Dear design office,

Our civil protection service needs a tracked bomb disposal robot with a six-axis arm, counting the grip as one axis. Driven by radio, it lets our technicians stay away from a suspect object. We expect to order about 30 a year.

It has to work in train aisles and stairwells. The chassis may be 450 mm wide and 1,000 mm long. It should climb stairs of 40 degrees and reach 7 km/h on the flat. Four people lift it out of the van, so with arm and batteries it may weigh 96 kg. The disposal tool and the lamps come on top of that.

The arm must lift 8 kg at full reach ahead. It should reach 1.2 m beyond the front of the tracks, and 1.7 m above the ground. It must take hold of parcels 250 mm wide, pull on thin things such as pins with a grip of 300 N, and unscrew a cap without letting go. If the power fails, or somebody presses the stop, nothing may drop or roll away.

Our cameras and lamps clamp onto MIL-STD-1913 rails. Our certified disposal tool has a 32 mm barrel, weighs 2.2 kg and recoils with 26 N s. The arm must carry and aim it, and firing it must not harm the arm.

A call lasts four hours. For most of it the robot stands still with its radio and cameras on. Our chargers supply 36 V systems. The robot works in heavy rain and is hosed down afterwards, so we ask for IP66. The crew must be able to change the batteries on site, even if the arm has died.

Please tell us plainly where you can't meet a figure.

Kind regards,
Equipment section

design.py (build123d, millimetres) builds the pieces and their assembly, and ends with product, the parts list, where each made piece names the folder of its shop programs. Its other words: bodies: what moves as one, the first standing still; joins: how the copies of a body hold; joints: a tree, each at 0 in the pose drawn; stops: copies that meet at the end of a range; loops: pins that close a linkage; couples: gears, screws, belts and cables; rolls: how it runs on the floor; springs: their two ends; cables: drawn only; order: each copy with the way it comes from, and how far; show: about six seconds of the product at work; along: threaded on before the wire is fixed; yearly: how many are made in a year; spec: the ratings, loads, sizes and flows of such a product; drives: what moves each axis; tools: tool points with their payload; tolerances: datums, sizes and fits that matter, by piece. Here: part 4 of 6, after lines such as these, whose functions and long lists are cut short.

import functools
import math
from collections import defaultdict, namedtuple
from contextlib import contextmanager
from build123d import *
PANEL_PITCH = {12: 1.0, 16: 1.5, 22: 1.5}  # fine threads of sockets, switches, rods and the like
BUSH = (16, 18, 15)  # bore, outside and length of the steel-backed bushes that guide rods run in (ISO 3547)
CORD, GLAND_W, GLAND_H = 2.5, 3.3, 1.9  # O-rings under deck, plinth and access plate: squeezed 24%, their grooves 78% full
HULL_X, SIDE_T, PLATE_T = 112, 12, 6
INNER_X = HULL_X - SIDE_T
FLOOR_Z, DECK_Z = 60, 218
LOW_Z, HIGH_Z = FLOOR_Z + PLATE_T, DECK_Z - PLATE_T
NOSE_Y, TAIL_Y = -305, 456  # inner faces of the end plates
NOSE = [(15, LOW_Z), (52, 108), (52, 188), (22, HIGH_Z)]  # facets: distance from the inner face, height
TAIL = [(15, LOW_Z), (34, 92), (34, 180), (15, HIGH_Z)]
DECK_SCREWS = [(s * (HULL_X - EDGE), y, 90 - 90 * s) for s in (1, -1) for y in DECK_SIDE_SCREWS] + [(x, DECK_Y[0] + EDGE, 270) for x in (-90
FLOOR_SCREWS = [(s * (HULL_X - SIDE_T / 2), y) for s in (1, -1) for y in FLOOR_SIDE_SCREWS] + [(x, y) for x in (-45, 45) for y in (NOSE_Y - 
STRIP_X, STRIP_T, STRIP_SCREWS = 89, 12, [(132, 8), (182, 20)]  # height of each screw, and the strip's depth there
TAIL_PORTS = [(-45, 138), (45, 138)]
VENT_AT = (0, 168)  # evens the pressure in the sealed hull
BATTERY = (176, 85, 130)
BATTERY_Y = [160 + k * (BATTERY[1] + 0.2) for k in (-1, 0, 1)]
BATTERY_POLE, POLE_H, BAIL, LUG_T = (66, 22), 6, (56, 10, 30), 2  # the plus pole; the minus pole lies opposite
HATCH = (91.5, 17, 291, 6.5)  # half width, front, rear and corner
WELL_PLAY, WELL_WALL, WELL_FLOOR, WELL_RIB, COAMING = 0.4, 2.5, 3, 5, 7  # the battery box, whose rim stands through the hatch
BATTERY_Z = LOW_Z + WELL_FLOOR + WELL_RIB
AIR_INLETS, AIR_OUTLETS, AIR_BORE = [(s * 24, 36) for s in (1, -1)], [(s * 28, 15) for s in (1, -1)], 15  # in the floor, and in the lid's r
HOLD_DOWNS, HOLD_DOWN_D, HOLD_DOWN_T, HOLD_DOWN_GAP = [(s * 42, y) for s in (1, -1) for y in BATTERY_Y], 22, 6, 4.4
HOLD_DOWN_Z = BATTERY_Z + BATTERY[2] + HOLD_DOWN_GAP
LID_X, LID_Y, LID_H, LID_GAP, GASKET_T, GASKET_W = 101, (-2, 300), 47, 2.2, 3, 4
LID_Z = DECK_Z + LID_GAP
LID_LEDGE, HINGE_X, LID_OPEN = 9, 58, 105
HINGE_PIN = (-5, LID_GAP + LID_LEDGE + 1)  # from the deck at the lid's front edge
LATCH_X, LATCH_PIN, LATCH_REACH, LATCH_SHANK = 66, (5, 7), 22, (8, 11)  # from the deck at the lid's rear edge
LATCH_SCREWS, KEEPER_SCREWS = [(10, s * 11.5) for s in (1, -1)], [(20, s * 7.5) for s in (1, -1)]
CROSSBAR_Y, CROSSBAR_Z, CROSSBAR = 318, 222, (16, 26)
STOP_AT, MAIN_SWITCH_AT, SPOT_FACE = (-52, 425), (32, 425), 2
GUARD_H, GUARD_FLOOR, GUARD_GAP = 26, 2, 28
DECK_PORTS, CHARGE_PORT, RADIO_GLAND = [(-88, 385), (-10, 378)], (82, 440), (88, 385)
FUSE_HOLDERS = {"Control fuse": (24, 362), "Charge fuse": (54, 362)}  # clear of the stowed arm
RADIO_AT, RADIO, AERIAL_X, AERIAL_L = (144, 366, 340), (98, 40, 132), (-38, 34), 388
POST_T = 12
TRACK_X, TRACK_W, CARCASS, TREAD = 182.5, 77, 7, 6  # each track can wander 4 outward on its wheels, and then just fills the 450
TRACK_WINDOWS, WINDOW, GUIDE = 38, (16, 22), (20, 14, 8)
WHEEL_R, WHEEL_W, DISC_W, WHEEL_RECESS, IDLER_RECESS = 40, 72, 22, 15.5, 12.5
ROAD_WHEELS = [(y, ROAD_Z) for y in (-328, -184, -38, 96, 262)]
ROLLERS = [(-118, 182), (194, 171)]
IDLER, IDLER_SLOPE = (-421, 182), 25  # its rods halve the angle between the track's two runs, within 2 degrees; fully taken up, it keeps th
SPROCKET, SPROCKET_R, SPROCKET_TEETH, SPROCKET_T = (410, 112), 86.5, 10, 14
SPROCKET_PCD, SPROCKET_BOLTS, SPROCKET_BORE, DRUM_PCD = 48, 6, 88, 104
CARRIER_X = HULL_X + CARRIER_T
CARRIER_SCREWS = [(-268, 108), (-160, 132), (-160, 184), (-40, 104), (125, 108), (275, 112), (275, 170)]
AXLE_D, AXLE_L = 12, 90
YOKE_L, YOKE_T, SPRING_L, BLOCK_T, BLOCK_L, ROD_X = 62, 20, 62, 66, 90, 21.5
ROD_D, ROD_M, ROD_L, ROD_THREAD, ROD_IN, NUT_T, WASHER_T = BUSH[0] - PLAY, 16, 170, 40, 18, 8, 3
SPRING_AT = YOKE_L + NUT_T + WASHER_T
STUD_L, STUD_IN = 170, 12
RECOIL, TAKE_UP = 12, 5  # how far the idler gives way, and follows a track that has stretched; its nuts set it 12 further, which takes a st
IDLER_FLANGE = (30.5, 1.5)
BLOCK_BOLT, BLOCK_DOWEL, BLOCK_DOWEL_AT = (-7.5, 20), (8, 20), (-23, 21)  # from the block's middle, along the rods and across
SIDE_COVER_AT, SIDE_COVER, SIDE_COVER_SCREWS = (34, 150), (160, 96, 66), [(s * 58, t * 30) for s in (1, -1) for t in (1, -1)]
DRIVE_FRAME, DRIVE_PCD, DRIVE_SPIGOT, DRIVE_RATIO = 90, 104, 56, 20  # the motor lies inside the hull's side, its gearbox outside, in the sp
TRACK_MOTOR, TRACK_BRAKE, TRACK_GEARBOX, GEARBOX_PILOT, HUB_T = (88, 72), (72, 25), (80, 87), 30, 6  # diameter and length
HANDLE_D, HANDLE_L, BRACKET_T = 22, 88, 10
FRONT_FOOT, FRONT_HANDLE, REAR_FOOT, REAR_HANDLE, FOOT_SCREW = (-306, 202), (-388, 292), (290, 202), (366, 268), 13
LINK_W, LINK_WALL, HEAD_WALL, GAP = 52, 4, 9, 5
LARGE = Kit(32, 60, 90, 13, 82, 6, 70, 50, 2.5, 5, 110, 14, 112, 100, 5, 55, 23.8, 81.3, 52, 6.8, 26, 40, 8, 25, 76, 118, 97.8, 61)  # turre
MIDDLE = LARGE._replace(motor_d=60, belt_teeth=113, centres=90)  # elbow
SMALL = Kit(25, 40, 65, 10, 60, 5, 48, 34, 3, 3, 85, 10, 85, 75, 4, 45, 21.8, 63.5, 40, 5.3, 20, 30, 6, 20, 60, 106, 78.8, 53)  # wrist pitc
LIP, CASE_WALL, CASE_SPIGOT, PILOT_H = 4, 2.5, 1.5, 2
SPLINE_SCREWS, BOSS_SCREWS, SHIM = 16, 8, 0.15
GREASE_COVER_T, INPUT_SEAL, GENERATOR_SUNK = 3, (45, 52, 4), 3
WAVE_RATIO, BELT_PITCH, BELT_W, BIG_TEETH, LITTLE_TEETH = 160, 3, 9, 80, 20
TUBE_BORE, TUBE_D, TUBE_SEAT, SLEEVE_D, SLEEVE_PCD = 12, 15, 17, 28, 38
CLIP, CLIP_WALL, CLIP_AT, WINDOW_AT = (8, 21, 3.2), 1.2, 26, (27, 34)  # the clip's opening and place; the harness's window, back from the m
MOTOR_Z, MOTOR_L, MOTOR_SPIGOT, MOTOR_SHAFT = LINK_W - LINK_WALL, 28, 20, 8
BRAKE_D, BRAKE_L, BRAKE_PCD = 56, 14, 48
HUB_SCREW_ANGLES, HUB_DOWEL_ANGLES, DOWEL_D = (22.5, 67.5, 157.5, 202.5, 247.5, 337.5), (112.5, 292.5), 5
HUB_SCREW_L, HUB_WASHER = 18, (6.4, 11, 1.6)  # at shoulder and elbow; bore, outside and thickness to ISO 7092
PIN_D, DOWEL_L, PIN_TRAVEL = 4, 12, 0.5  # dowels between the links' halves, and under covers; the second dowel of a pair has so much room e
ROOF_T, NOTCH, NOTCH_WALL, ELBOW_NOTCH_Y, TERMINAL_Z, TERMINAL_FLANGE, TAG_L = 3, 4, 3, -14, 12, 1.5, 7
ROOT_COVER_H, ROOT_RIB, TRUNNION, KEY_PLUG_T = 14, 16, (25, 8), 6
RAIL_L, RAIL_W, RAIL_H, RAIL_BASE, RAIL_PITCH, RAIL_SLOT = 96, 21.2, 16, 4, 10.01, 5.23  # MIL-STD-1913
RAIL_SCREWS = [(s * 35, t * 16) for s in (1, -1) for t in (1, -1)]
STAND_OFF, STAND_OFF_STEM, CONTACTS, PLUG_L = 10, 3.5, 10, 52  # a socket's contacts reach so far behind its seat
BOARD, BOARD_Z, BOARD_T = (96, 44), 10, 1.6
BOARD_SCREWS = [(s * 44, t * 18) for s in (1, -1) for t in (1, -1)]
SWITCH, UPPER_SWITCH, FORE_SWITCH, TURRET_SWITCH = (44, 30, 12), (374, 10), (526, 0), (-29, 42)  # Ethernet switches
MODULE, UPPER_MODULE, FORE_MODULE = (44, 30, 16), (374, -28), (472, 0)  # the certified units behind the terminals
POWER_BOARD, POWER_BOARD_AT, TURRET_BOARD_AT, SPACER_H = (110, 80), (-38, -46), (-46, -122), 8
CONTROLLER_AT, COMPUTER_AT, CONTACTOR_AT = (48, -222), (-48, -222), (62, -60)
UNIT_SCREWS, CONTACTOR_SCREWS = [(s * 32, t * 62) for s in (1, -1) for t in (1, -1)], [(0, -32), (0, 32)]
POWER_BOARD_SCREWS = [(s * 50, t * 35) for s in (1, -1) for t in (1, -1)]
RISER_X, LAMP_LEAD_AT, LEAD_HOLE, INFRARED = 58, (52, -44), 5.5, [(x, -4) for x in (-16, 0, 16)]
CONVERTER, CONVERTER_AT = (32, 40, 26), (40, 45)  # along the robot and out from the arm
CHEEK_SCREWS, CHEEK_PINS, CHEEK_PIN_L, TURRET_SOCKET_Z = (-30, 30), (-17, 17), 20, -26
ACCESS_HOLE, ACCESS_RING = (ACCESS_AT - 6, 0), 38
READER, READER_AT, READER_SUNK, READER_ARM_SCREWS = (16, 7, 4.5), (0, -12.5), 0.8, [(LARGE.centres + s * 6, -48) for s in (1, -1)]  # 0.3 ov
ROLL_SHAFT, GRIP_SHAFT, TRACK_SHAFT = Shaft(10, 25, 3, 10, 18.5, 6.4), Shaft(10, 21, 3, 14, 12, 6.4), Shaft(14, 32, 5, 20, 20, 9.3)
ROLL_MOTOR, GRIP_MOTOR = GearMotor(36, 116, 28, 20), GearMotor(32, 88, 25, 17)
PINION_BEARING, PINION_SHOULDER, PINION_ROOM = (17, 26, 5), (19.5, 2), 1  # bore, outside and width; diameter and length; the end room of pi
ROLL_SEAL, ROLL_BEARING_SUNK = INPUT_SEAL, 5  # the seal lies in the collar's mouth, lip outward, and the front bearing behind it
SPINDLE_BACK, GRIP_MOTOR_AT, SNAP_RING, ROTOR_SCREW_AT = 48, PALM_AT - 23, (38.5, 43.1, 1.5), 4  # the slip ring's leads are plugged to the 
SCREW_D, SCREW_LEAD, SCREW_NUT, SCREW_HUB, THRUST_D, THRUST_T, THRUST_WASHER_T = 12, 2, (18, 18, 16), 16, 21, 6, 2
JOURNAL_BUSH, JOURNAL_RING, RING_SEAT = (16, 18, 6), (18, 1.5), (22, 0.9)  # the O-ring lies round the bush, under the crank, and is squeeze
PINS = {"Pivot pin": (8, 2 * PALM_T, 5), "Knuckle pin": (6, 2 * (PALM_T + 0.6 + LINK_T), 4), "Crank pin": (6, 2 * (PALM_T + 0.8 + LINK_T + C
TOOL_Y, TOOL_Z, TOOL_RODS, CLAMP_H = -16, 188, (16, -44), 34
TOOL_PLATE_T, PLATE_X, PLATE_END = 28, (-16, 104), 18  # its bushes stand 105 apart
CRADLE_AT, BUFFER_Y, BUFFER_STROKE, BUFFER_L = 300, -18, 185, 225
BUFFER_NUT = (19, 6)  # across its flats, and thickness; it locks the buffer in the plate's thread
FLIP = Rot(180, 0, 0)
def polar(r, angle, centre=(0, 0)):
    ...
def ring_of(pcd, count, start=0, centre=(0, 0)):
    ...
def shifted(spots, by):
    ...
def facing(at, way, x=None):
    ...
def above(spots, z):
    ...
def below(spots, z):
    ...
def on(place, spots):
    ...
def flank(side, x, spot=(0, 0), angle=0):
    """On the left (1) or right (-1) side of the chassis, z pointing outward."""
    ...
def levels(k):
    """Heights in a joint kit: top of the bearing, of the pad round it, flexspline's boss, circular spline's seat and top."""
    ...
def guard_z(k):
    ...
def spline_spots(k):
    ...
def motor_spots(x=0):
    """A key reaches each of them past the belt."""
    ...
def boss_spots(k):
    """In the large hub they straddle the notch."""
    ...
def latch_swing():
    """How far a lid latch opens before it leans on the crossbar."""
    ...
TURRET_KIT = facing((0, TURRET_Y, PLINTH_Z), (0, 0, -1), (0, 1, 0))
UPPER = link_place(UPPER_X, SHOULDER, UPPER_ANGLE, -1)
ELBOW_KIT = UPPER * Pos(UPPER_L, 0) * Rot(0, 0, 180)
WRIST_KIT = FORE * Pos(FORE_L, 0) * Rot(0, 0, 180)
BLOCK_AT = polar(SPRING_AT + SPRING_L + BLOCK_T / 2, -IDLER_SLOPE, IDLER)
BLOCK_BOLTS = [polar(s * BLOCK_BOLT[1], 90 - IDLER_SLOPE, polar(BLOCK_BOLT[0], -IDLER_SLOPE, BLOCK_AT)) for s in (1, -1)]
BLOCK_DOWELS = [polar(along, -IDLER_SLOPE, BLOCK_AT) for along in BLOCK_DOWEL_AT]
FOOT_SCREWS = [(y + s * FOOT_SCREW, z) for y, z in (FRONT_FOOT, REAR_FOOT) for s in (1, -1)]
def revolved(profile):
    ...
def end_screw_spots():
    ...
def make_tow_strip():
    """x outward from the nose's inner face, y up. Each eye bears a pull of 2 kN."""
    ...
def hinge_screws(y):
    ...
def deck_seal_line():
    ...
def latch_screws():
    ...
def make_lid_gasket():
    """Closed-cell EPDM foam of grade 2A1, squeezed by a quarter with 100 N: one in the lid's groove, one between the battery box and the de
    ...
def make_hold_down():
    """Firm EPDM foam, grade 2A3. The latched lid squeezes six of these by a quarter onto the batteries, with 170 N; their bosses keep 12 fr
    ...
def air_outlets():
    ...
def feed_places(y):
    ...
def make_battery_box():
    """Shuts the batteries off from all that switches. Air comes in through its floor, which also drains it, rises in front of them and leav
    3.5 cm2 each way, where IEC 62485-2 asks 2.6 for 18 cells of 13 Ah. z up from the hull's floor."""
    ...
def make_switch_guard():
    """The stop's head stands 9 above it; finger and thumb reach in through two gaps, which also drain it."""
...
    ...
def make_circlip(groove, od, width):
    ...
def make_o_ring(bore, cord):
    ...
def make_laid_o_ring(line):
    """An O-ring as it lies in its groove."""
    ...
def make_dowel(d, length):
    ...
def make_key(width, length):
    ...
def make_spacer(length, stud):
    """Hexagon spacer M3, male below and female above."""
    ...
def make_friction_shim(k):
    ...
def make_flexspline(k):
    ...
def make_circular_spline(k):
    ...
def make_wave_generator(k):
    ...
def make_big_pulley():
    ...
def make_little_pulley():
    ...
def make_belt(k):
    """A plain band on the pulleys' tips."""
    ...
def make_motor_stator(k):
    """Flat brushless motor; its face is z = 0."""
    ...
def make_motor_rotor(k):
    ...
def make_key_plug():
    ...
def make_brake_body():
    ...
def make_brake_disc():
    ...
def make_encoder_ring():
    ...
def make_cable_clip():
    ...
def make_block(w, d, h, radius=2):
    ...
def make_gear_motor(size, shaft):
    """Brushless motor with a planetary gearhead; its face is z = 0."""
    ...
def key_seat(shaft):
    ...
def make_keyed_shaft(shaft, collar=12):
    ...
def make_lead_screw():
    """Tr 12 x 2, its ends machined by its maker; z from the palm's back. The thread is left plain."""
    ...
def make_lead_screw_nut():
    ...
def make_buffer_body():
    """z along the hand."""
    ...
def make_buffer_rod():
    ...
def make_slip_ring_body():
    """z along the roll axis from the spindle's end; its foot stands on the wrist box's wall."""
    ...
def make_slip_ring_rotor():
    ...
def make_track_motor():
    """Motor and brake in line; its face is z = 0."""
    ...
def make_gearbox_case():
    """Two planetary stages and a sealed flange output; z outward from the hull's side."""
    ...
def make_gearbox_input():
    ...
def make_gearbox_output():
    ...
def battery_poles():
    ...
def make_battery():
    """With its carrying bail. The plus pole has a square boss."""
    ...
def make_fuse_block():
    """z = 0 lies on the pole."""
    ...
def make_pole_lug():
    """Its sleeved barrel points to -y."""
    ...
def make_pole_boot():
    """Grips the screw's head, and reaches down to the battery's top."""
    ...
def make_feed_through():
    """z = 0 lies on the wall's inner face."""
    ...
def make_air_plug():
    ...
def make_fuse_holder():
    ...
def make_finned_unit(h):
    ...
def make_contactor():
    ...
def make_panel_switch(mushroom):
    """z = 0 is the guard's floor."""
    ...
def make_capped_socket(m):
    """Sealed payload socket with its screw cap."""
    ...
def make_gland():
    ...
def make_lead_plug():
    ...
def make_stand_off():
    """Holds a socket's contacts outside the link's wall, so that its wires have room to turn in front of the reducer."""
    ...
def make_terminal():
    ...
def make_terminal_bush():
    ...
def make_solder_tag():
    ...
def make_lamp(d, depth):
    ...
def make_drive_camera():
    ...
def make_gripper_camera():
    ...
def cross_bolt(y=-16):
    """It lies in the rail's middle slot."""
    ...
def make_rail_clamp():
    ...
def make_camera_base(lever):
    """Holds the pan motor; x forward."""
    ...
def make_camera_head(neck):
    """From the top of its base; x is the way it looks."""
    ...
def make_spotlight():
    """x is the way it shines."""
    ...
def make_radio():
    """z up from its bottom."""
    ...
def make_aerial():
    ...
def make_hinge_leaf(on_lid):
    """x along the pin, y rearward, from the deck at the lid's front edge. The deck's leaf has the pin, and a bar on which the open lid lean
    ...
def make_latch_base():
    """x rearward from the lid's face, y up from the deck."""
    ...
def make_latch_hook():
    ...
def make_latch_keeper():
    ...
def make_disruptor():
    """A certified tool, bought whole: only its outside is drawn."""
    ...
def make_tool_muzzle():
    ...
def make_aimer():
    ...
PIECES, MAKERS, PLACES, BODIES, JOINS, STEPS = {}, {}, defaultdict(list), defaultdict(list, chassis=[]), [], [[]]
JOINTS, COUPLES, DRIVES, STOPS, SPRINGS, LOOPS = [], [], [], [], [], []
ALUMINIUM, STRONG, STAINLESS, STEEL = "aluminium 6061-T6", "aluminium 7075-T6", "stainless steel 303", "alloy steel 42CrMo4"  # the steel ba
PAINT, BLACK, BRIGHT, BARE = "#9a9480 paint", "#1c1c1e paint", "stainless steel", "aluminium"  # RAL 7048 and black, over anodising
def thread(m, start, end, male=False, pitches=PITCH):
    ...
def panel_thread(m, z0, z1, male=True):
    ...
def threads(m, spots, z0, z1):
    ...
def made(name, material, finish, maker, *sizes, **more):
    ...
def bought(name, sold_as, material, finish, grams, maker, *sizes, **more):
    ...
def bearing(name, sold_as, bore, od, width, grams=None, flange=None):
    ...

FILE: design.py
for name, maker in {"Switch guard": make_switch_guard, "Handle": make_handle, "Crossbar": make_crossbar, "Radio post": make_radio_post, "Road wheel": make_road_wheel, "Idler disc": make_idler_disc,
                    "Idler yoke": make_idler_yoke, "Sprocket drum": make_sprocket_drum, "Sprocket hub": make_sprocket_hub, "Hub cap": make_hub_cap, "Access plate": make_access_plate, "Channel strip": make_channel_strip, "Bezel": make_bezel,
                    "Joint cover": make_joint_cover, "Elbow cover": make_elbow_cover, "Root cover": make_root_cover, "Rail": make_rail, "Tool plate": make_tool_plate, "Tool outrigger": make_tool_outrigger, "Tool cradle": make_tool_cradle, "Cradle saddle": make_cradle_saddle}.items():
    made(name, ALUMINIUM, BLACK, maker)
for name, maker in {"Turret motor bracket": make_motor_bracket, "Reader arm": make_reader_arm}.items():
    made(name, ALUMINIUM, BARE, maker)
for name, maker in {"Idler axle": make_idler_axle, "Crank": make_crank}.items():
    made(name, STAINLESS, BRIGHT, maker)
for name, maker in {"Roll gear": make_roll_gear, "Roll pinion": make_roll_pinion, "Rack": make_rack, "Grip pinion": make_grip_pinion, "Crank shaft": make_crank_shaft}.items():
    made(name, STEEL, "blackened steel", maker)
for name, maker, *sizes in (("Tow strip", make_tow_strip), ("Sprocket", make_sprocket), ("Turret base", make_turret_base), ("Roll spindle", make_roll_spindle), ("Finger", make_finger), ("Palm tapped half", make_palm_half, True), ("Palm plain half", make_palm_half, False)):
    made(name, STRONG, BLACK, maker, *sizes)
made("Axle spacer", STRONG, PAINT, make_axle_spacer)
made("Bearing spacer", STRONG, BARE, make_bearing_spacer)
made("Front handle bracket", ALUMINIUM, BLACK, make_handle_bracket, FRONT_FOOT, FRONT_HANDLE)
made("Rear handle bracket", ALUMINIUM, BLACK, make_handle_bracket, REAR_FOOT, REAR_HANDLE, crossbar_screws())
made("Finger link", "stainless steel 304", BRIGHT, make_finger_link)
made("Tension rod", STEEL, "chrome", make_tension_rod)
made("Tool rod", STEEL, "chrome", make_tool_rod)
for name, sizes in PINS.items():
    made(name, STEEL, "nickel", make_pin, *sizes)
made("Lid gasket", "foam", "black rubber", make_lid_gasket)
made("Hold-down pad", "foam", "black rubber", make_hold_down)
made("Battery box", "PA12", "black plastic", make_battery_box)
made("Cable bush", "PA12", "black plastic", make_cable_bush)
made("Rest pad", "rubber EPDM", "#666a74 plastic", make_rest_pad)
made("Base cover", "rubber EPDM", "black rubber", make_base_cover)
made("Recoil spring", "spring steel", "#1f3f8f paint", make_recoil_spring)
made("Joint driver board", "FR4", "green plastic", make_board, BOARD, BOARD_SCREWS)
made("Power board", "FR4", "green plastic", make_board, POWER_BOARD, POWER_BOARD_SCREWS)

for k, grams, rating in ((LARGE, (445, 178, 267, 300, 620, 1.2), "281 N m average, 484 N m peak, 892 N m momentary"), (SMALL, (210, 84, 126, 160, 400, 0.7), "140 N m average, 229 N m peak, 408 N m momentary")):
    for name, material, maker in (("Hub", STRONG, make_hub), ("Gear case", ALUMINIUM, make_gear_case), ("Grease cover", STRONG, make_grease_cover), ("Belt guard", ALUMINIUM, make_belt_guard)):
        made(f"{name} {k.size}", material, BARE, maker, k)
    made(f"Input sleeve {k.size}", STEEL, "blackened steel", make_input_sleeve, k)
    made(f"Clamp plate {k.size}", STEEL, "blackened steel", make_clamp_plate, k)
    made(f"Cable tube {k.size}", STAINLESS, BRIGHT, make_cable_tube, k)
    reducer = f"strain wave reducer, high-torque cup set {k.size}, {WAVE_RATIO} to 1, {rating}, wave generator bored {SLEEVE_D}"
    bought(f"Circular spline {k.size}", reducer, "cast iron", "grey steel", grams[0], make_circular_spline, k)
    bought(f"Flexspline {k.size}", reducer, "alloy steel", "bright steel", grams[1], make_flexspline, k)
    bought(f"Wave generator {k.size}", reducer, "bearing steel", "bright steel", grams[2], make_wave_generator, k, threads=threads(3, ring_of(SLEEVE_PCD, 4), k.spline_w - GENERATOR_SUNK, 0))
    bought(f"Friction shim {k.size}", f"diamond-coated friction shim {SHIM} thick, size {k.size}", "steel", "grey steel", grams[5], make_friction_shim, k)
    bearing(f"Crossed roller {k.size}", f"crossed roller bearing {k.bore} x {k.od} x {k.width}", k.bore, k.od, k.width, grams[3])
    motor = f"flat brushless motor {k.motor_d} x {MOTOR_L}, 36 V {200 if k is LARGE else 150} W, {0.9 if k is LARGE else 0.45} N m, Hall sensors, 4 mm hexagon socket in the shaft"
    bought(f"Motor stator {k.motor_d}", motor, "steel", "dark grey paint", round(0.7 * grams[4]), make_motor_stator, k,
           threads=threads(4, motor_spots(), 0, -7.2) + threads(3, ring_of(BRAKE_PCD, 3), -MOTOR_L, 7 - MOTOR_L))
    bought(f"Motor rotor {k.motor_d}", motor, "steel", "bright steel", round(0.3 * grams[4]), make_motor_rotor, k)
    bought(f"Hub seal {k.size}", f"ORING {k.hub_d - 2.7:g}x2", None, "black rubber", None, make_o_ring, k.hub_d - 2.7, 2)
for k in (LARGE, MIDDLE, SMALL):
    bought(f"Belt {k.belt_teeth * BELT_PITCH}", f"timing belt round-tooth 3 mm, {BELT_W} wide, endless, {k.belt_teeth * BELT_PITCH} long", "rubber", "black rubber", 7, make_belt, k, flexible=True)
bought("Input seal", "slim radial shaft seal with one lip, {} x {} x {}, NBR".format(*INPUT_SEAL), "rubber NBR", "black rubber", 3, make_plain_ring, *INPUT_SEAL)
bearing("Input bearing", "BEARING 6802", 15, 24, 5)
bearing("Wheel bearing", "BEARING 6001", 12, 28, 8)
bearing("Idler bearing", "flanged ball bearing F6001, 12 x 28 x 8, sealed", 12, 28, 8, 24, IDLER_FLANGE)
bearing("Trunnion bearing", "BEARING 6805", 25, 37, 7)
bearing("Roll bearing", "thin section bearing 40 x 52 x 7, radial, sealed", 40, 52, 7, 32)
bearing("Pinion bearing", "BEARING 6803", *PINION_BEARING)
bought("Roll seal", "slim radial shaft seal with one lip, {} x {} x {}, NBR".format(*ROLL_SEAL), "rubber NBR", "black rubber", 3, make_plain_ring, *ROLL_SEAL)
bought("Brake body", "slim spring-applied brake 1.3 N m, 36 V 7 W, 56 x 14", "steel", "zinc steel", 150, make_brake_body)
bought("Brake disc", "slim spring-applied brake 1.3 N m, 36 V 7 W, 56 x 14", "steel", "grey steel", 20, make_brake_disc)
bought("Big pulley", f"timing pulley HTD 3M, {BIG_TEETH} teeth, 9 mm belt, bore 28", "aluminium", BARE, 98, make_big_pulley)
bought("Little pulley", "timing pulley HTD 3M, 20 teeth, 9 mm belt, D bore 8", "aluminium", BARE, 7, make_little_pulley)
bought("Encoder ring", "magnetic encoder ring 27, bore 15, absolute", "steel", "dark grey plastic", 12, make_encoder_ring)
bought("Encoder reader", "magnetic encoder reader, absolute 17 bit, 3.3 V, adhesive back", "PA6", "black plastic", 3, make_block, *READER, 3.1)
bought("Cable clip", "latching flat cable clip, opening {1} x {2}, adhesive back".format(*CLIP), "PA6", "black plastic", 1, make_cable_clip)
for name, d, length in ((f"Dowel {DOWEL_D}", DOWEL_D, DOWEL_L), (f"Dowel {PIN_D}", PIN_D, DOWEL_L), ("Cheek dowel", PIN_D, CHEEK_PIN_L), ("Block dowel", *BLOCK_DOWEL)):
    bought(name, f"ISO2338 {d}x{length}", None, "bright steel", None, make_dowel, d, length)
for name, sizes, grams in (("Guide bush", BUSH, 6), ("Journal bush", JOURNAL_BUSH, 2.4)):
    bought(name, "wrapped sleeve bearing {} x {} x {}, steel back with a PTFE lining, runs dry".format(*sizes), "steel", "grey steel", grams, make_bush, *sizes)
bought("Tension nut", f"thin hexagon nut M{ROD_M} x {PANEL_PITCH[ROD_M]}, ISO 8675", "stainless steel", BRIGHT, 18, make_nut, ROD_M, 24, NUT_T, threads=panel_thread(ROD_M, 0, NUT_T, False))
bought("Spring seat", f"ISO7089 M{ROD_M}", None, BRIGHT, None, make_plain_ring, 17, 30, WASHER_T)
bought("Jack stud", f"ROD M8x{STUD_L}", None, BRIGHT, None, make_stud, 8, STUD_L)
bought("Jack nut", "ISO7040 M8", None, BRIGHT, None, make_nut, 8, 13, 6.8, 2.4)
bought("Hub washer", "hardened washer {} x {} x {}, ISO 7092, 300 HV".format(*HUB_WASHER), "steel", "blackened steel", 0.8, make_plain_ring, *HUB_WASHER)
bought("Axle washer", "large washer 8.4 x 20 x 2", "stainless steel", BRIGHT, 4, make_plain_ring, 8.4, 20, 2)
for name, maker, material, finish, grams in (("Lead screw", make_lead_screw, "steel", "bright steel", 65), ("Lead screw nut", make_lead_screw_nut, "bronze", "bronze", 22)):
    bought(name, f"lead screw Tr{SCREW_D} x {SCREW_LEAD} with machined ends and a square bronze nut, 7 kN", material, finish, grams, maker)
bought("Thrust washer", f"bronze thrust washer 16.2 x {THRUST_D} x {THRUST_WASHER_T}", "bronze", "bronze", 3, make_plain_ring, 16.2, THRUST_D, THRUST_WASHER_T)
bought("Journal seal", "ORING {}x{}".format(*JOURNAL_RING), None, "black rubber", None, make_o_ring, *JOURNAL_RING)
bought("Crank washer", "large washer 5.3 x 20 x 1.5", "stainless steel", BRIGHT, 3, make_plain_ring, 5.3, 20, 1.5)
bought("Rod washer", "large washer 6.4 x 24 x 1.6", "stainless steel", BRIGHT, 5, make_plain_ring, 6.4, 24, 1.6)
buffer = f"hydraulic buffer M16 with a return spring of 60 N, stroke {BUFFER_STROKE}, 450 N at most"
bought("Buffer body", buffer, "steel", "blackened steel", 190, make_buffer_body, threads=panel_thread(16, PLATE_X[0] - BUFFER_NUT[1] - 1, PLATE_X[0] + PLATE_END + 2))
bought("Buffer rod", buffer, "steel", "chrome", 130, make_buffer_rod, threads=threads(6, [(0, 0)], CRADLE_AT, CRADLE_AT - 14))
bought("Buffer nut", "lock nut M16 x 1.5 for a hydraulic buffer, {} across flats, {} thick".format(*BUFFER_NUT), "steel", "blackened steel", 6, make_nut, 16, *BUFFER_NUT, threads=panel_thread(16, 0, BUFFER_NUT[1], False))
for name, grams, bore, thick in (("Thrust bearing cage", 5, 8.2, THRUST_T / 2), ("Thrust bearing washer", 6, 8, THRUST_T / 2)):
    bought(name, f"needle thrust bearing with both washers, 8 x {THRUST_D} x {THRUST_T}, 19 kN static", "bearing steel", "bright steel", grams, make_plain_ring, bore, THRUST_D, thick)
for name, line in (("Deck seal", deck_seal_line()), ("Plinth seal", plinth_seal_line())):
    length = line.outer_wire().length
    bought(name, f"O-ring {5 * round((length / math.pi - CORD) / 5)} x {CORD}, EPDM", "rubber EPDM", "black rubber", round(length / 170), make_laid_o_ring, line, flexible=True)
bought("Access seal", f"ORING {ACCESS_RING}x{CORD}", None, "black rubber", None, make_o_ring, ACCESS_RING, CORD)
bought("Key plug", "flush screw plug M12 x 1 with a hexagon socket and a sealing coat", "stainless steel", BLACK, 4, make_key_plug, threads=panel_thread(12, 0, -KEY_PLUG_T))
bought("Vent", "screw-in membrane vent M12 x 1, IP68", "PA6", "black plastic", 3, revolved, [(0, -5.5), (6, -5.5), (6, 0), (8.5, 0), (8.5, 5), (7, 6), (0, 6)], threads=panel_thread(12, 0, -5.5))
bought("Roll circlip", "snap ring SW 40 without lugs, 1.5 thick", "spring steel", "blackened steel", 4, make_circlip, *SNAP_RING, flexible=True)
bought("Drive key", f"parallel key {TRACK_SHAFT.key_w} x {TRACK_SHAFT.key_w} x {TRACK_SHAFT.key_l}", "steel", "bright steel", 4, make_key, TRACK_SHAFT.key_w, TRACK_SHAFT.key_l)
bought("Track", f"rubber track {TRACK_W} wide, {TRACK_WINDOWS} links, endless", "rubber", "#262626 rubber", 2600, make_track, flexible=True)
track_motor = "brushless motor {} x {}, 36 V 750 W, 2.4 N m at 3000 rpm, 4600 rpm at light load, with Hall sensors and a spring brake of 3 N m, {} x {}".format(*TRACK_MOTOR, *TRACK_BRAKE)
bought("Track motor", track_motor, "steel", "dark grey paint", 2680, make_track_motor, threads=threads(6, ring_of(DRIVE_PCD, 4, 45), 0, -14))
bought("Track motor output", track_motor, "steel", "bright steel", 70, make_keyed_shaft, TRACK_SHAFT, 24)
wheel_gearbox = f"planetary wheel gearbox, frame {DRIVE_FRAME}, {DRIVE_RATIO} to 1, 80 N m, flange output for 4 kN across it, IP66"
bought("Track gearbox", wheel_gearbox, "steel", "black paint", 1400, make_gearbox_case)
bought("Track gearbox input", wheel_gearbox, "steel", "bright steel", 100, make_gearbox_input)
bought("Track gearbox output", wheel_gearbox, "steel", "bright steel", 600, make_gearbox_output, threads=threads(6, ring_of(SPROCKET_PCD, SPROCKET_BOLTS), TRACK_GEARBOX[1], TRACK_GEARBOX[1] - 13))
for name, sold_as, grams, sizes, shaft in (("Roll", "brushless planetary gear motor 36 mm, 36 V 30 W, 20 rpm, 8 N m, 12 N m peak, spring brake, Hall sensors, battery-free multi-turn absolute encoder", 560, ROLL_MOTOR, ROLL_SHAFT),
                                            ("Grip", "brushless planetary gear motor 32 mm, 36 V 100 W, 100 rpm, 8 N m, 12 N m peak, Hall sensors, battery-free multi-turn absolute encoder", 400, GRIP_MOTOR, GRIP_SHAFT)):
    bought(f"{name} motor", sold_as, "steel", "dark grey paint", grams, make_gear_motor, sizes, shaft, threads=threads(3, ring_of(sizes.pcd, 4, 45), 0, -8.5))
    bought(f"{name} motor shaft", sold_as, "steel", "bright steel", 20, make_keyed_shaft, shaft)
    bought(f"{name} key", f"parallel key {shaft.key_w} x {shaft.key_w} x {shaft.key_l}", "steel", "bright steel", 0.7, make_key, shaft.key_w, shaft.key_l)
slip_ring = "capsule slip ring, 3 ways of 5 A, 8 of 2 A and 4 for Ethernet"
bought("Slip ring body", slip_ring, "PA6", "black plastic", 35, make_slip_ring_body)
bought("Slip ring rotor", slip_ring, "PA6", "black plastic", 14, make_slip_ring_rotor, threads=[thread(3, tuple(a.position), tuple(b.position)) for a, b in zip(rotor_screws(17.5), rotor_screws(10))])
bought("Converter", "potted lamp driver on CAN, 36 V to 12 V 60 W, three switched outputs, with feed-through terminals and an adhesive back", "aluminium", "black paint", 60, make_block, *CONVERTER)
bought("Ethernet switch", "potted five-port Ethernet switch 1 W, powered at 36 V over its trunk, which it passes on to each port; adhesive back", "PA6", "black plastic", 25, make_block, *SWITCH)
bought("Tool module", "certified tool output module on CAN, 36 V, sealed; adhesive back", "PA6", "#c0281e plastic", 40, make_block, *MODULE)
bought("Grommet", f"flanged rubber grommet for a {LEAD_HOLE} mm hole and a 3 mm cable", "rubber EPDM", "black rubber", 1, revolved, [(1.5, -4), (LEAD_HOLE / 2, -4), (LEAD_HOLE / 2, 0), (4, 0), (4, 1), (2.5, 3), (1.5, 3)])
bought("Battery", "sealed lead-acid battery 12 V 13 Ah with a carrying bail", "ABS", "dark grey plastic", 4700, make_battery, threads=threads(5, battery_poles(), BATTERY[2] + POLE_H, BATTERY[2] + POLE_H - 10))
bought("Fuse block", "insulated twin battery terminal fuse block with ignition-protected fuses of 60 A and 30 A, 58 V DC", "PA6", "#c0281e plastic", 90, make_fuse_block)
bought("Pole lug", "sleeved ring terminal M5 for 10 mm2", "copper", "tin", 7, make_pole_lug)
bought("Pole boot", "push-on insulating boot for an M5 battery pole", "rubber EPDM", "black rubber", 3, make_pole_boot)
bought("Feed-through", "sealed, insulated feed-through stud 100 A in an M12 bush, with boots on both ends", "PA6", "black plastic", 20, make_feed_through, threads=panel_thread(12, 0, -9))
bought("Feed-through nut", "panel nut M12 x 1", "PA6", "black plastic", 1, make_nut, 12, 17, 4, threads=panel_thread(12, 0, 4, False))
bought("Air plug", "louvred vent plug M22 x 1.5 with a splash baffle and gauze, 1.75 cm2 free", "PA6", "black plastic", 5, make_air_plug, threads=panel_thread(22, 0, -PLATE_T))
for name, amps in zip(FUSE_HOLDERS, (5, 10)):
    bought(name, f"panel fuse holder M16, IP67, with a screw cap and a 6.3 x 32 fuse of {amps} A, 60 V DC", "PA6", "black plastic", 18, make_fuse_holder, threads=panel_thread(16, 0, -10))
for name, length, stud, grams in [("Board spacer", SPACER_H, PLATE_T - 0.5, 2)] + [(f"Guard spacer {k.size}", guard_z(k) - LINK_W, LINK_WALL - 0.5, 3) for k in (LARGE, SMALL)]:
    bought(name, f"hexagon spacer M3 x {length}, male and female", "steel", "zinc steel", grams, make_spacer, length, stud, threads=[thread(3, (0, 0, 0), (0, 0, -stud), True), thread(3, (0, 0, length), (0, 0, length - 6.5))])
bought("Track controller", "twin brushless motor controller 36 V, 2 x 40 A, CAN, enable input, brake outputs", "aluminium", "black paint", 650, make_finned_unit, 42)
bought("Computer", "rugged computer 12 V 15 W with CAN, a tilt sensor, and an Ethernet switch that puts 36 V on its ports", "aluminium", "grey paint", 750, make_finned_unit, 56)
bought("Contactor", "sealed two-pole contactor, 36 V coil, breaks 100 A at 60 V DC", "PA6", "black plastic", 320, make_contactor)
for name, sold_as, finish in (("Stop button", "sealed mushroom stop switch, 22 mm bush, 40 mm head, twist release, 2 NC", "#c0281e plastic"), ("Main switch", "rotary selector switch 22 mm, 2 NO, 10 A", "black plastic")):
    bought(name, sold_as, "PA6", finish, 60, make_panel_switch, name == "Stop button", threads=panel_thread(22, 0, -18))
bought("Panel nut", "panel nut M22 x 1.5", "PA6", "black plastic", 3, make_plain_ring, 22, 29, 6, threads=panel_thread(22, 0, 6, False))
for m in (12, 16):
    bought(f"Payload socket M{m}", f"sealed circular socket M{m} with screw cap", "brass", "black plastic", 30, make_capped_socket, m, threads=panel_thread(m, 0, -4.4))
bought("Charge socket", "sealed circular socket M16 with screw cap, 2 pins, 10 A", "brass", "#e0c020 plastic", 30, make_capped_socket, 16, threads=panel_thread(16, 0, -4.4))
bought("Turret socket", "sealed circular socket M16 with metal cap", "brass", "chrome", 40, make_capped_socket, 16, threads=panel_thread(16, 0, -4.4))
bought("Radio gland", "sealed lead-through M16 for a 5 mm cable", "PA6", "black plastic", 10, make_gland, threads=panel_thread(16, 0, -5.5))
bought("Camera plug", "sealed circular plug on its socket M12", "PA6", "black plastic", 35, make_lead_plug, threads=panel_thread(12, 0, -4.4))
bought("Socket stand-off", f"sealed thread extension M12 x 1, male and female, {STAND_OFF} long, bore 9", "brass", "chrome", 16, make_stand_off,
       threads=panel_thread(12, 0, -STAND_OFF_STEM) + panel_thread(12, STAND_OFF, STAND_OFF - 6, False))
bought("Terminal", "binding post, M4 stem", "brass", "chrome", 8, make_terminal, threads=[thread(4, (0, 0, 0), (0, 0, -9), True)])
bought("Terminal bush", "insulating shoulder bush M4 for a 7 mm hole", "PA6", "#c0281e plastic", 0.3, make_terminal_bush)
bought("Terminal washer", "insulating washer 4.3 x 9 x 1", "PA6", "white plastic", 0.1, make_plain_ring, 4.3, 9, 1)
bought("Solder tag", "solder tag M4", "brass", "tin", 0.2, make_solder_tag)
bought("Terminal nut", "ISO4035 M4", None, BRIGHT, None, make_nut, 4, 7, 2)
for colour in ("green", "yellow", "red"):
    bought(f"Lamp {colour}", f"press-in LED indicator 6 mm, {colour}, 3.3 V", "PC", f"{colour} plastic", 1, make_lamp, 6, ROOF_T)
bought("Infrared lamp", "press-in infrared LED 8.2 mm, 12 V", "PC", "#3a2226 plastic", 2, make_lamp, 8.2, 10)
bought("Drive camera", "sealed network camera 44 mm, 2 W, powered over Ethernet at 36 V", "aluminium", "#2c2a33 plastic", 50, make_drive_camera)
bought("Gripper camera", "sealed network camera 22 mm, 1 W, powered over Ethernet at 36 V", "aluminium", "chrome", 25, make_gripper_camera)
for name, neck, lever in (("Wrist camera", 16, 1), ("Arm camera", 3, -1)):
    camera = f"sealed network zoom camera with a worm gear pan motor, 6 W, powered over Ethernet at 36 V, on a rail clamp, for the {name.split()[0].lower()}"
    bought(name, camera, "aluminium", "#26272b paint", 300, make_camera_base, lever)
    bought(f"{name} head", camera, "aluminium", "#26272b paint", 320, make_camera_head, neck)
bought("Spotlight", "LED spotlight 12 V 15 W on a rail clamp", "aluminium", "#26272b paint", 380, make_spotlight)
bought("Rail clamp", "rail clamp for a cross bolt, two M5 holes", "aluminium", BLACK, 110, make_rail_clamp,
       threads=threads(5, [(s * 14, 0) for s in (1, -1)], CLAMP_H, CLAMP_H - 14) + [thread(5, *(tuple(cross_bolt(y).position) for y in (RAIL_W / 2, 22)))])
bought("Radio", "two-channel COFDM radio 12 V 20 W", "aluminium", BLACK, 850, make_radio,
       threads=[thread(6, (x - RADIO_AT[0], -RADIO[1] / 2, z - RADIO_AT[2]), (x - RADIO_AT[0], 12 - RADIO[1] / 2, z - RADIO_AT[2])) for x, z in radio_screws()] + threads(10, [(x, 0) for x in AERIAL_X], RADIO[2], RADIO[2] - 9))
bought("Aerial", "rod aerial on a spring foot", "PA6", "black plastic", 130, make_aerial, threads=[thread(10, (0, 0, 0), (0, 0, -7), True)])
for name, on_lid in (("Hinge deck leaf", False), ("Hinge lid leaf", True)):
    bought(name, f"cranked friction hinge 36 mm, 2 N m, with a stop at {LID_OPEN} degrees", "stainless steel", BLACK, 22, make_hinge_leaf, on_lid)
for name, maker in (("Latch base", make_latch_base), ("Latch hook", make_latch_hook)):
    bought(name, "spring-loaded hook latch 30 mm, 500 N", "stainless steel", BRIGHT, 11, maker)
bought("Latch keeper", "keeper for a hook latch 30 mm", "stainless steel", BRIGHT, 6, make_latch_keeper)
bought("Disruptor", "certified disposal tool, inert display model", "titanium", "grey steel", 1900, make_disruptor, threads=panel_thread(22, 322, 338))
bought("Tool muzzle", "nose piece of the disposal tool", "aluminium", "dark grey paint", 300, make_tool_muzzle, threads=panel_thread(22, 322, 340, False))
bought("Aiming unit", "aiming sight, sealed, self-contained", "aluminium", BLACK, 90, make_aimer, threads=threads(3, [(s * 13, t * 13) for s in (1, -1) for t in (1, -1)], 0, 8))


# ------------------------------------------------------------------ where each copy goes, in the order of assembly
SCREW_KINDS = {"cap": "ISO4762", "button": "ISO7380", "sunk": "ISO10642"}


def z_of(place, sign=1):
    return [round(sign * v, 6) for v in Plane(place).z_dir]


def x_of(place, sign=1):
    return [round(sign * v, 6) for v in Plane(place).x_dir]


def point(place, *at):
    return [round(v, 3) for v in (place * Pos(*at)).position]


def copy_of(name, place, body):
    PLACES[name].append(place)
    BODIES[body].append(f"{name}-{len(PLACES[name])}")
    return BODIES[body][-1]


def put(name, places, body, travel=40, way=None, into=None, join="press", **how):
    """Puts copies, each along its own z unless way says otherwise; into is the copy that they are joined to."""
    many, steps = isinstance(places, list), defaultdict(list)
    names = [copy_of(name, place, body) for place in (places if many else [places])]
    for copy, place in zip(names, places if many else [places]):
        steps[tuple(way or z_of(place))].append(copy)
        JOINS.extend([[copy, into, join]] if into else [])
    STEPS[-1].extend({"put": copies, **(how or {"from": list(way), "travel": travel})} for way, copies in steps.items())
    return names if many else names[0]


def put_unit(parts, place, travel=40, way=None, **how):
    """The parts of one bought unit, (name, body) each, in one step."""
    names = [copy_of(name, place, body) for name, body in parts]
    STEPS[-1].append({"put": names, **(how or {"from": way or z_of(place), "travel": travel})})
    return names


def put_bearing(name, place, inner_body, outer_body, seat, way=None, travel=25):
    inner, outer = put_unit([(f"{name} inner ring", inner_body), (f"{name} outer ring", outer_body)], place, travel, way)
    JOINS.append([outer, seat, "press"])
    return inner


def seal(copy, *others):
    JOINS.extend([copy, other, "glue"] for other in others)
    return copy


def screws(kind, m, length, places, body, wall=None, grade="", name=None):
    """A4-80 stainless; those with a grade are black alloy steel, and lie inside the sealed joints."""
    name = name or f"{kind.capitalize()} screw M{m}x{length}"
    bought(name, f"{SCREW_KINDS[kind]} M{m}x{length} {grade}".strip(), None, "blackened steel" if grade else BRIGHT, None, make_screw, SCREW_KINDS[kind], m, length)
    return put(name, places, body, length + 2, into=wall, join="glue")


@contextmanager
def aside(name, way, travel):
    """What is built up on the bench, and then put on as one."""
    STEPS.append([])
    yield
    steps = STEPS.pop()
    STEPS[-1] += [{"group": name, "steps": steps}, {"put": [f"@{name}"], "from": way, "travel": travel}]


def hinge(name, parent, body, place, limits=None, axis=None, **more):
    JOINTS.append({"name": name, "type": "hinge", "on": parent, "moves": body, "at": point(place, 0, 0, 0), "axis": axis or z_of(place), **({"range": limits} if limits else {}), **more})


def fit_rail(place, body, length=8):
    rail = put("Rail", place, body)
    screws("button", 4, length, on(place, above(RAIL_SCREWS, RAIL_BASE)), body)
    return rail


def fit_board(name, place, spots, body, travel=40):
    put(name, place, body, travel)
    screws("cap", 3, 6, on(place, above(spots, BOARD_T)), body)


# ---- hull
def battery_places():
    """The middle one is turned round, so that each link joins a minus pole to a plus pole."""
    return [Pos(0, y, BATTERY_Z) * Rot(0, 0, 180 * (k % 2)) for k, y in enumerate(BATTERY_Y)]


def pole_places():
    """On top of each pole, plus and minus in turn; its cable leaves toward -y of that place."""
    spots = [(place * Pos(*pole, BATTERY[2] + POLE_H)).position for place in battery_places() for pole in battery_poles()]
    return [Pos(at) * Rot(0, 0, angle) for at, angle in zip(spots, (0, 180, 0, 180, 0, -20))]


def fit_batteries(floor):
    body = "chassis"
    put("Air plug", below(AIR_INLETS, FLOOR_Z), body, 10)
    with aside("battery box", [0, 0, 1], 170):
        box = seal(put("Battery box", Pos(0, 0, LOW_Z), body), floor)
        put("Lid gasket", Pos(0, 0, HIGH_Z - LID_GAP), body, into=box, join="glue")
        put("Feed-through", feed_places(HATCH[1] + WELL_PLAY + WELL_WALL), body, 25, into=box, join="glue")
        put("Feed-through nut", [place * FLIP for place in feed_places(HATCH[1] + WELL_PLAY)], body, 25)
    for place in battery_places():
        put("Battery", place, body, 160, into=box, join="rests")
    put("Fuse block", pole_places()[0], body)
    put("Pole lug", pole_places()[1:], body)
    for place in pole_places():
        put("Pole boot", place, body, 20, into=screws("cap", 5, 10, place * Pos(0, 0, LUG_T), body))

def build_hull():
    floor, body = Pos(0, 0, FLOOR_Z), "chassis"
    nose, tail = facing((0, NOSE_Y, 0), (0, -1, 0), (1, 0, 0)), facing((0, TAIL_Y, 0), (0, 1, 0), (-1, 0, 0))
    plates = [put("Floor", floor, body)]
    plates += [seal(put(name, place, body, 60, [0, 0, 1]), plates[0]) for name, place in (("Nose", nose), ("Tail", tail))]
    for hand, s in (("left", 1), ("right", -1)):
        with aside(f"{hand} side", [s, 0, 0], 110):
            fit_drive(hand, s, seal(put(f"Hull side {hand}", flank(s, INNER_X), body), *plates))
        screws("sunk", 5, 20, [flank(s, HULL_X, spot) for spot in end_screw_spots()], body)
        strip = facing((s * STRIP_X, NOSE_Y, 0), (-1, 0, 0), (0, -1, 0))
        put("Tow strip", strip, body, 40, [0, -1, 0])
        for (z, deep), length in zip(STRIP_SCREWS, (20, 35)):
            screws("button", 6, length, on(nose, above([(s * STRIP_X, z)], NOSE[1][0] + deep)), body)
    screws("sunk", 5, 16, on(floor, below(FLOOR_SCREWS, 0)), body)
    put("Payload socket M16", on(tail, above(TAIL_PORTS, TAIL[1][0] - 1)), body, 15)
    put("Vent", tail * Pos(*VENT_AT, TAIL[1][0]), body, 10)
    for name, at, spots in (("Track controller", CONTROLLER_AT, UNIT_SCREWS), ("Computer", COMPUTER_AT, UNIT_SCREWS), ("Contactor", CONTACTOR_AT, CONTACTOR_SCREWS)):
        put(name, Pos(*at, LOW_Z), body, 160)
        screws("cap", 4, 8, above(shifted(spots, at), LOW_Z + 3), body, plates[0])
    for name, at, spots in (("Power board", POWER_BOARD_AT, POWER_BOARD_SCREWS), ("Joint driver board", TURRET_BOARD_AT, BOARD_SCREWS)):
        put("Board spacer", above(shifted(spots, at), LOW_Z), body, 10, into=plates[0], join="glue")
        fit_board(name, Pos(*at, LOW_Z + SPACER_H), spots, body, 150)
    fit_batteries(plates[0])


# ---- running gear
def fit_drive(hand, s, wall):
    """Brake, motor and gearbox are 196 long in line: the first two fill half of the hull's width, the gearbox stands out into the sprocket."""
    body, rotor, axis = f"{hand} sprocket", f"{hand} track rotor", flank(s, HULL_X, SPROCKET)
    face = axis * Pos(0, 0, -SIDE_T)
    with aside(f"{hand} track motor", [-s, 0, 0], 40):
        motor = put_unit([("Track motor", "chassis"), ("Track motor output", rotor)], face)
        put("Drive key", face * key_seat(TRACK_SHAFT), rotor, 10, into=motor[1])
    case, sun, flange = put_unit([("Track gearbox", "chassis"), ("Track gearbox input", rotor), ("Track gearbox output", body)], axis)
    seal(wall, motor[0], case)
    screws("cap", 6, 35, on(axis, above(ring_of(DRIVE_PCD, 4, 45), 10)), "chassis")
    hinge(f"{hand} track", "chassis", body, axis, axis=[1, 0, 0])
    hinge(rotor, "chassis", rotor, face, axis=[1, 0, 0])
    COUPLES.append({"follows": rotor, "drive": f"{hand} track", "ratio": DRIVE_RATIO, "between": [sun, flange], "unit": True})
    DRIVES.append({"joint": f"{hand} track", "by": motor, "rated": 45, "peak": 60, "speed": 1380, "brake": True})  # 2.4 N m x 20 x 0.94; 8 km/h; stairs of 45 degrees ask 34 N m


def fit_sprocket(hand, s):
    body, axis, middle, half = f"{hand} sprocket", flank(s, HULL_X, SPROCKET), flank(s, TRACK_X, SPROCKET), SPROCKET_T / 2
    with aside(f"{hand} sprocket", [s, 0, 0], 60):
        sprocket = put("Sprocket", middle, body)
        put("Sprocket drum", middle * Pos(0, 0, -half) * FLIP, body)
        screws("button", 6, 10, on(middle, below(ring_of(DRUM_PCD, 5), -half - 4)), body)
        put("Sprocket hub", middle * Pos(0, 0, half), body)
    screws("cap", 6, 16, on(axis, above(ring_of(SPROCKET_PCD, SPROCKET_BOLTS), TRACK_GEARBOX[1] + HUB_T)), body)
    put("Hub cap", middle * Pos(0, 0, half + 4), body)
    screws("cap", 6, 30, on(middle, above(ring_of(DRUM_PCD, 5), half + 23)), body)
    return sprocket


def build_wheel(name, s, spot):
    middle, web = flank(s, TRACK_X, spot), WHEEL_W / 2 - WHEEL_RECESS
    put("Axle spacer", flank(s, CARRIER_X, spot), "chassis")
    with aside(name, [s, 0, 0], 60):
        wheel = put("Road wheel", middle, name)
        put_bearing("Wheel bearing", middle * Pos(0, 0, -web), "chassis", name, wheel, [-s, 0, 0])
        put("Bearing spacer", middle, "chassis", 60)
        put_bearing("Wheel bearing", middle * Pos(0, 0, web - 8), "chassis", name, wheel)
    screws("cap", AXLE_D, AXLE_L, [middle * Pos(0, 0, web)], "chassis")  # 45 N m: it clamps both spacers and both inner rings to the carrier with 20 kN
    hinge(name, "chassis", name, middle, axis=[1, 0, 0])
    return wheel


def build_idler(hand, s):
    """A twin idler on a yoke. Two springs press it into the track with 900 N, which gives each run 500 N, the drive's rated pull.
    The stud between them has a nut on each side of the block for a stop; the rear nut also draws the idler back and holds it for a change of track."""
    yoke_body, body, half = f"{hand} yoke", f"{hand} idler", WHEEL_W / 2 - DISC_W
    middle, back = flank(s, TRACK_X, IDLER, -IDLER_SLOPE), [0, *polar(1, -IDLER_SLOPE)]
    along = lambda x, z=0: middle * facing((x, 0, z), (1, 0, 0), (0, 0, 1))
    rods, front, rear = lambda x: [along(x, z) for z in (ROD_X, -ROD_X)], SPRING_AT + SPRING_L, SPRING_AT + SPRING_L + BLOCK_T
    put("Block dowel", [flank(s, CARRIER_X - BLOCK_DOWEL[1] / 2, spot) for spot in BLOCK_DOWELS], "chassis", 25, into=f"Wheel carrier {hand}-1")
    with aside(f"{hand} tensioner", [s, 0, 0], 60):
        yoke = put("Idler yoke", middle, yoke_body)
        for face in (middle, middle * FLIP):
            put_bearing("Idler bearing", face * Pos(0, 0, half - 9), body, yoke_body, yoke)
        axle = put("Idler axle", middle, body, 60)
        for face in (middle, middle * FLIP):
            disc_copy = put("Idler disc", face * Pos(0, 0, half), body, into=axle)
            put("Axle washer", face * Pos(0, 0, WHEEL_W / 2 - IDLER_RECESS), body)
            screws("button", 8, 12, [face * Pos(0, 0, WHEEL_W / 2 - IDLER_RECESS + 2)], body)
        put("Jack stud", along(YOKE_L - STUD_IN + STUD_L), yoke_body, 20)
        put("Tension rod", rods(YOKE_L - ROD_IN), yoke_body, 25)
        put("Tension nut", rods(YOKE_L), yoke_body, 160)
        put("Spring seat", rods(YOKE_L + NUT_T), yoke_body, 160)
        stop = put("Jack nut", along(front - RECOIL) * FLIP, yoke_body, 115, back)
        springs = put("Recoil spring", rods(SPRING_AT), yoke_body, 160)
        with aside(f"{hand} tension block", back, 100):
            block = put("Tension block", facing((s * CARRIER_X, *BLOCK_AT), back, (s, 0, 0)), "chassis")
            put("Guide bush", rods(rear - BUSH[2]) + [place * FLIP for place in rods(front + BUSH[2])], "chassis", 20, into=block)
        jack = put("Jack nut", along(rear + TAKE_UP), yoke_body, 30)
    screws("cap", 8, 100, [flank(s, CARRIER_X + BLOCK_L, spot) for spot in BLOCK_BOLTS], "chassis")
    JOINTS.append({"name": f"{hand} recoil", "type": "slide", "on": "chassis", "moves": yoke_body, "at": point(middle, front + BLOCK_T / 2, 0, 0), "axis": back, "range": [-TAKE_UP, RECOIL], "holds_by": "load"})
    STOPS.extend({"joint": f"{hand} recoil", "at": at, "between": [copy, block]} for at, copy in ((-TAKE_UP, jack), (RECOIL, stop)))
    SPRINGS.extend({"copy": spring, "from": [yoke_body, point(rod, 0, 0, 0)], "to": ["chassis", point(rod, 0, 0, SPRING_L)]} for spring, rod in zip(springs, rods(SPRING_AT)))
    hinge(body, yoke_body, body, middle, axis=[1, 0, 0])
    return disc_copy


def build_side(hand, s):
    body = "chassis"
    put(f"Wheel carrier {hand}", flank(s, HULL_X), body)
    screws("cap", 6, 18, [flank(s, CARRIER_X - 6.5, spot) for spot in CARRIER_SCREWS], body, f"Hull side {hand}-1")
    sprocket = fit_sprocket(hand, s)
    for name, foot, top in (("Front", FRONT_FOOT, FRONT_HANDLE), ("Rear", REAR_FOOT, REAR_HANDLE)):
        with aside(f"{hand} {name.lower()} handle", [0, 0, 1], 60):
            put(f"{name} handle bracket", flank(1, s * (CARRIER_X + BRACKET_T / 2) - BRACKET_T / 2, foot), body)
            put("Handle", flank(s, CARRIER_X + BRACKET_T, top), body)
            screws("button", 8, 25, [flank(s, CARRIER_X, top) * FLIP], body)
    screws("button", 6, 20, [flank(s, CARRIER_X + BRACKET_T, spot) for spot in FOOT_SCREWS], body)
    cover = flank(s, CARRIER_X, SIDE_COVER_AT)
    put("Side cover", cover, body)
    screws("cap", 5, 70, on(cover, above(SIDE_COVER_SCREWS, SIDE_COVER[2] - 6)), body)
    wheels = {f"{hand} idler": build_idler(hand, s)}
    for kind, spots in (("road wheel", ROAD_WHEELS), ("roller", ROLLERS)):
        wheels |= {(name := f"{hand} {kind} {n}"): build_wheel(name, s, spot) for n, spot in enumerate(spots, 1)}
    return sprocket, wheels


def fit_lid(deck):
    """It opens past upright onto the hinges' stops, once the latches are back and the arm is forward."""
    body = "lid"
    latches = {f"{hand} latch": facing((s * LATCH_X, LID_Y[1], DECK_Z), (1, 0, 0), (0, 1, 0)) for hand, s in (("left", 1), ("right", -1))}
    with aside(body, [0, 0, 1], 60):
        lid = put("Battery lid", Pos(0, 0, LID_Z), body)
        gasket = put("Lid gasket", Pos(0, 0, LID_Z - GASKET_T), body, 20, [0, 0, -1], into=lid, join="glue")
        put("Hold-down pad", below(HOLD_DOWNS, HOLD_DOWN_Z + (HOLD_DOWN_T - HOLD_DOWN_GAP) / 2), body, 20, into=lid, join="glue")
        keepers = put("Latch keeper", list(latches.values()), body, 30, [0, 1, 0])
        screws("button", 3, 6, [place * facing((2, *spot), (1, 0, 0)) for place in latches.values() for spot in KEEPER_SCREWS], body)
    leaves = [put_unit([("Hinge deck leaf", "chassis"), ("Hinge lid leaf", body)], Pos(s * HINGE_X, LID_Y[0], DECK_Z)) for s in (1, -1)][0]
    screws("button", 4, 8, above(hinge_screws(LID_Y[0] - 16), DECK_Z + 3), "chassis", deck)
    screws("button", 4, 8, above(hinge_screws(LID_Y[0] + 11), LID_Z + LID_LEDGE + 3), body)
    for (name, place), keeper in zip(latches.items(), keepers):
        base, hook = put_unit([("Latch base", "chassis"), ("Latch hook", name)], place, path=[[-0.6 * place.position.X, 0, 0], [0, 0, 60]])
        hinge(name, "chassis", name, place * Pos(*LATCH_PIN), [0, latch_swing()], [-1, 0, 0], holds_by=[base, hook])
        STOPS.extend({"joint": name, "at": at, "between": [hook, copy]} for at, copy in ((0, keeper), (latch_swing(), "Crossbar-1")))
    screws("button", 3, 6, above(latch_screws(), DECK_Z + 2), "chassis", deck)
    put("Air plug", on(Pos(0, 0, LID_Z), air_outlets()), body, 8)
    hinge(body, "chassis", body, Pos(HINGE_X, LID_Y[0] + HINGE_PIN[0], DECK_Z + HINGE_PIN[1]), [0, LID_OPEN], [1, 0, 0], holds_by=leaves, after={"shoulder": 70} | dict.fromkeys(latches, latch_swing()))
    STOPS.extend({"joint": body, "at": at, "between": pair} for at, pair in ((0, [gasket, deck]), (LID_OPEN, leaves[::-1])))


def close_hull(sides):
    body, deck = "chassis", Pos(0, 0, HIGH_Z)
    with aside("deck", [0, 0, 1], 120):
        plate = put("Deck", deck, body)
        put("Deck seal", deck * Pos(0, 0, GLAND_H / 2), body, 10, [0, 0, -1])
        for name, at in (("Stop button", STOP_AT), ("Main switch", MAIN_SWITCH_AT)):
            seal(put("Switch guard", Pos(*at, DECK_Z), body), plate)
            put(name, Pos(*at, DECK_Z + GUARD_FLOOR), body, 90)
            put("Panel nut", Pos(*at, HIGH_Z + SPOT_FACE) * FLIP, body, 50)
        put("Payload socket M16", above(DECK_PORTS, DECK_Z), body, 15)
        put("Charge socket", Pos(*CHARGE_PORT, DECK_Z), body, 15)
        put("Radio gland", Pos(*RADIO_GLAND, DECK_Z), body, 10)
        for name, at in FUSE_HOLDERS.items():
            put(name, Pos(*at, DECK_Z), body, 50)
    screws("cap", 4, 12, on(deck, above(DECK_SCREWS, 3)), body)
    post = facing((0, CROSSBAR_Y + CROSSBAR[0] + POST_T, 0), (0, -1, 0), (1, 0, 0))
    with aside("radio", [0, 0, 1], 90):
        put("Radio", Pos(*RADIO_AT), body)
        put("Radio post", post, body)
        screws("button", 6, 20, on(post, above(radio_screws(), POST_T)), body)
        put("Aerial", above([(RADIO_AT[0] + x, RADIO_AT[1]) for x in AERIAL_X], RADIO_AT[2] + RADIO[2]), body, 12)
        put("Crossbar", facing((0, CROSSBAR_Y + CROSSBAR[0], CROSSBAR_Z), (0, -1, 0), (1, 0, 0)), body)
        screws("cap", 6, 25, on(post, below(shifted(post_screws(), (0, CROSSBAR_Z)), 0)), body)
    screws("button", 5, 16, [flank(s, CARRIER_X + BRACKET_T, spot) for s in (1, -1) for spot in crossbar_screws()], body)
    fit_lid(plate)
    for (hand, s), (sprocket, wheels) in sides.items():
        track = put("Track", flank(1, s * TRACK_X), body, in_place="wound")  # endless: laid over the wheels with the idler drawn back by its nut
        COUPLES.extend({"follows": name, "drive": f"{hand} track", "between": [wheel, sprocket], "belt": track} for name, wheel in wheels.items())


# ---- the four strain wave joints
Axle = namedtuple("Axle", "name kit place housing carried sense")  # sense: +1 if the joint's turn takes the hub about the kit's z
AXLES = {"turret": Axle("turret", LARGE, TURRET_KIT, "chassis", "turret", -1), "shoulder": Axle("shoulder", LARGE, UPPER, "upper arm", "turret", 1),
         "elbow": Axle("elbow", MIDDLE, ELBOW_KIT, "upper arm", "forearm", -1), "wrist pitch": Axle("wrist pitch", SMALL, WRIST_KIT, "forearm", "wrist", 1)}
FITTED = defaultdict(dict)


def fit_hub(a):
    k = a.kit
    hub = FITTED[a.name]["hub"] = put(f"Hub {k.size}", a.place, a.carried)
    put(f"Hub seal {k.size}", a.place * Pos(0, 0, 1.35), a.carried, in_place="opened")
    put(f"Dowel {DOWEL_D}", on(a.place, below(hub_spots(k, HUB_DOWEL_ANGLES), 2)), a.carried, 15, into=hub)
    FITTED[a.name]["tube"] = put(f"Cable tube {k.size}", a.place, a.carried, into=hub)


def fit_reducer(a, seat_copy, hub_group=fit_hub):
    k, at, has = a.kit, lambda z: a.place * Pos(0, 0, z), FITTED[a.name]
    ring, _, boss, seat, top = levels(k)
    inner = put_bearing(f"Crossed roller {k.size}", at(LIP), a.carried, a.housing, seat_copy, travel=40)
    with aside(f"{a.name} hub", z_of(a.place, -1), 90):
        hub_group(a)
    JOINS.append([inner, has["hub"], "press"])
    for name, z in (("Friction shim", ring - k.plug), ("Clamp plate", 0), ("Friction shim", boss - SHIM)):
        put(f"{name} {k.size}", at(z), a.carried, 70)
    put(f"Gear case {k.size}", a.place, a.housing, 70)
    has["flexspline"] = put(f"Flexspline {k.size}", at(boss), a.carried, 70)
    # Eight M8 are drawn to 22 kN each, with 35 N m: they hold 530 N m at a friction of 0.15, and the diamond shims, at 0.4, 1400 N m.
    screws("cap", k.boss_screw, k.boss_l, on(a.place, above(boss_spots(k), boss + k.boss_t)), a.carried, grade="12.9")
    has["spline"] = put(f"Circular spline {k.size}", at(seat), a.housing)
    body = f"{a.name} input"
    with aside(body, z_of(a.place), 40):
        piece = put(f"Input sleeve {k.size}", a.place, body)
        rings = [put_bearing("Input bearing", at(seat + 1), a.carried, body, piece, z_of(a.place, -1)), put_bearing("Input bearing", at(k.pulley_z - 1), a.carried, body, piece)]
        has["generator"] = put(f"Wave generator {k.size}", at(seat), body, 30, z_of(a.place, -1))
    JOINS.extend([copy, has["tube"], "press"] for copy in rings)
    with aside(f"{a.name} grease cover", z_of(a.place), 30):
        put("Input seal", at(top + GREASE_COVER_T - INPUT_SEAL[2]), a.housing, 10, into=put(f"Grease cover {k.size}", a.place, a.housing))
    screws("sunk", k.screw, k.screw_l, on(a.place, above(spline_spots(k), top + GREASE_COVER_T)), a.housing, grade="10.9")
    has["pulley"] = put("Big pulley", at(k.pulley_z), body)
    screws("cap", 3, 20, on(a.place, above(ring_of(SLEEVE_PCD, 4), k.pulley_z + BELT_W - 2.2)), body)
    put("Encoder ring", at(k.pulley_z + 4), a.carried, into=has["tube"], join="glue")


def fit_motor(a):
    k, has, body = a.kit, FITTED[a.name], f"{a.name} rotor"
    face = a.place * Pos(k.centres, 0, MOTOR_Z)
    has["motor"] = put_unit([(f"Motor stator {k.motor_d}", a.housing), (f"Motor rotor {k.motor_d}", body)], face, 50, z_of(face, -1))
    screws("button", 4, 10, on(face, above(motor_spots(), LINK_WALL)), a.housing)
    back = face * Pos(0, 0, -MOTOR_L) * FLIP
    put_unit([("Brake body", a.housing), ("Brake disc", body)], back)
    screws("cap", 3, 16, on(back, above(ring_of(BRAKE_PCD, 3), BRAKE_L - 3.5)), a.housing)
    has["pinion"] = put("Little pulley", a.place * Pos(k.centres, 0, k.pulley_z), body, into=has["motor"][1], join="glue")


def fit_belt(a, rated, peak, speed):
    k, has = a.kit, FITTED[a.name]
    belt = put(f"Belt {k.belt_teeth * BELT_PITCH}", a.place * Pos(0, 0, k.pulley_z + 0.5), a.housing, in_place="wound")  # endless: slid on slack over the flangeless pulley, and drawn to 60 N by the motor
    hinge(f"{a.name} input", a.carried, f"{a.name} input", a.place * Pos(0, 0, levels(k)[4]))
    hinge(f"{a.name} rotor", a.housing, f"{a.name} rotor", a.place * Pos(k.centres, 0, MOTOR_Z))
    COUPLES.append({"follows": f"{a.name} input", "drive": a.name, "ratio": -(WAVE_RATIO + 1) * a.sense, "between": [has["generator"], has["spline" if a.name == "shoulder" else "flexspline"]], "unit": True})
    COUPLES.append({"follows": f"{a.name} rotor", "drive": f"{a.name} input", "between": [has["pinion"], has["pulley"]], "belt": belt})
    DRIVES.append({"joint": a.name, "by": has["motor"], "rated": rated, "peak": peak, "speed": speed, "brake": True})
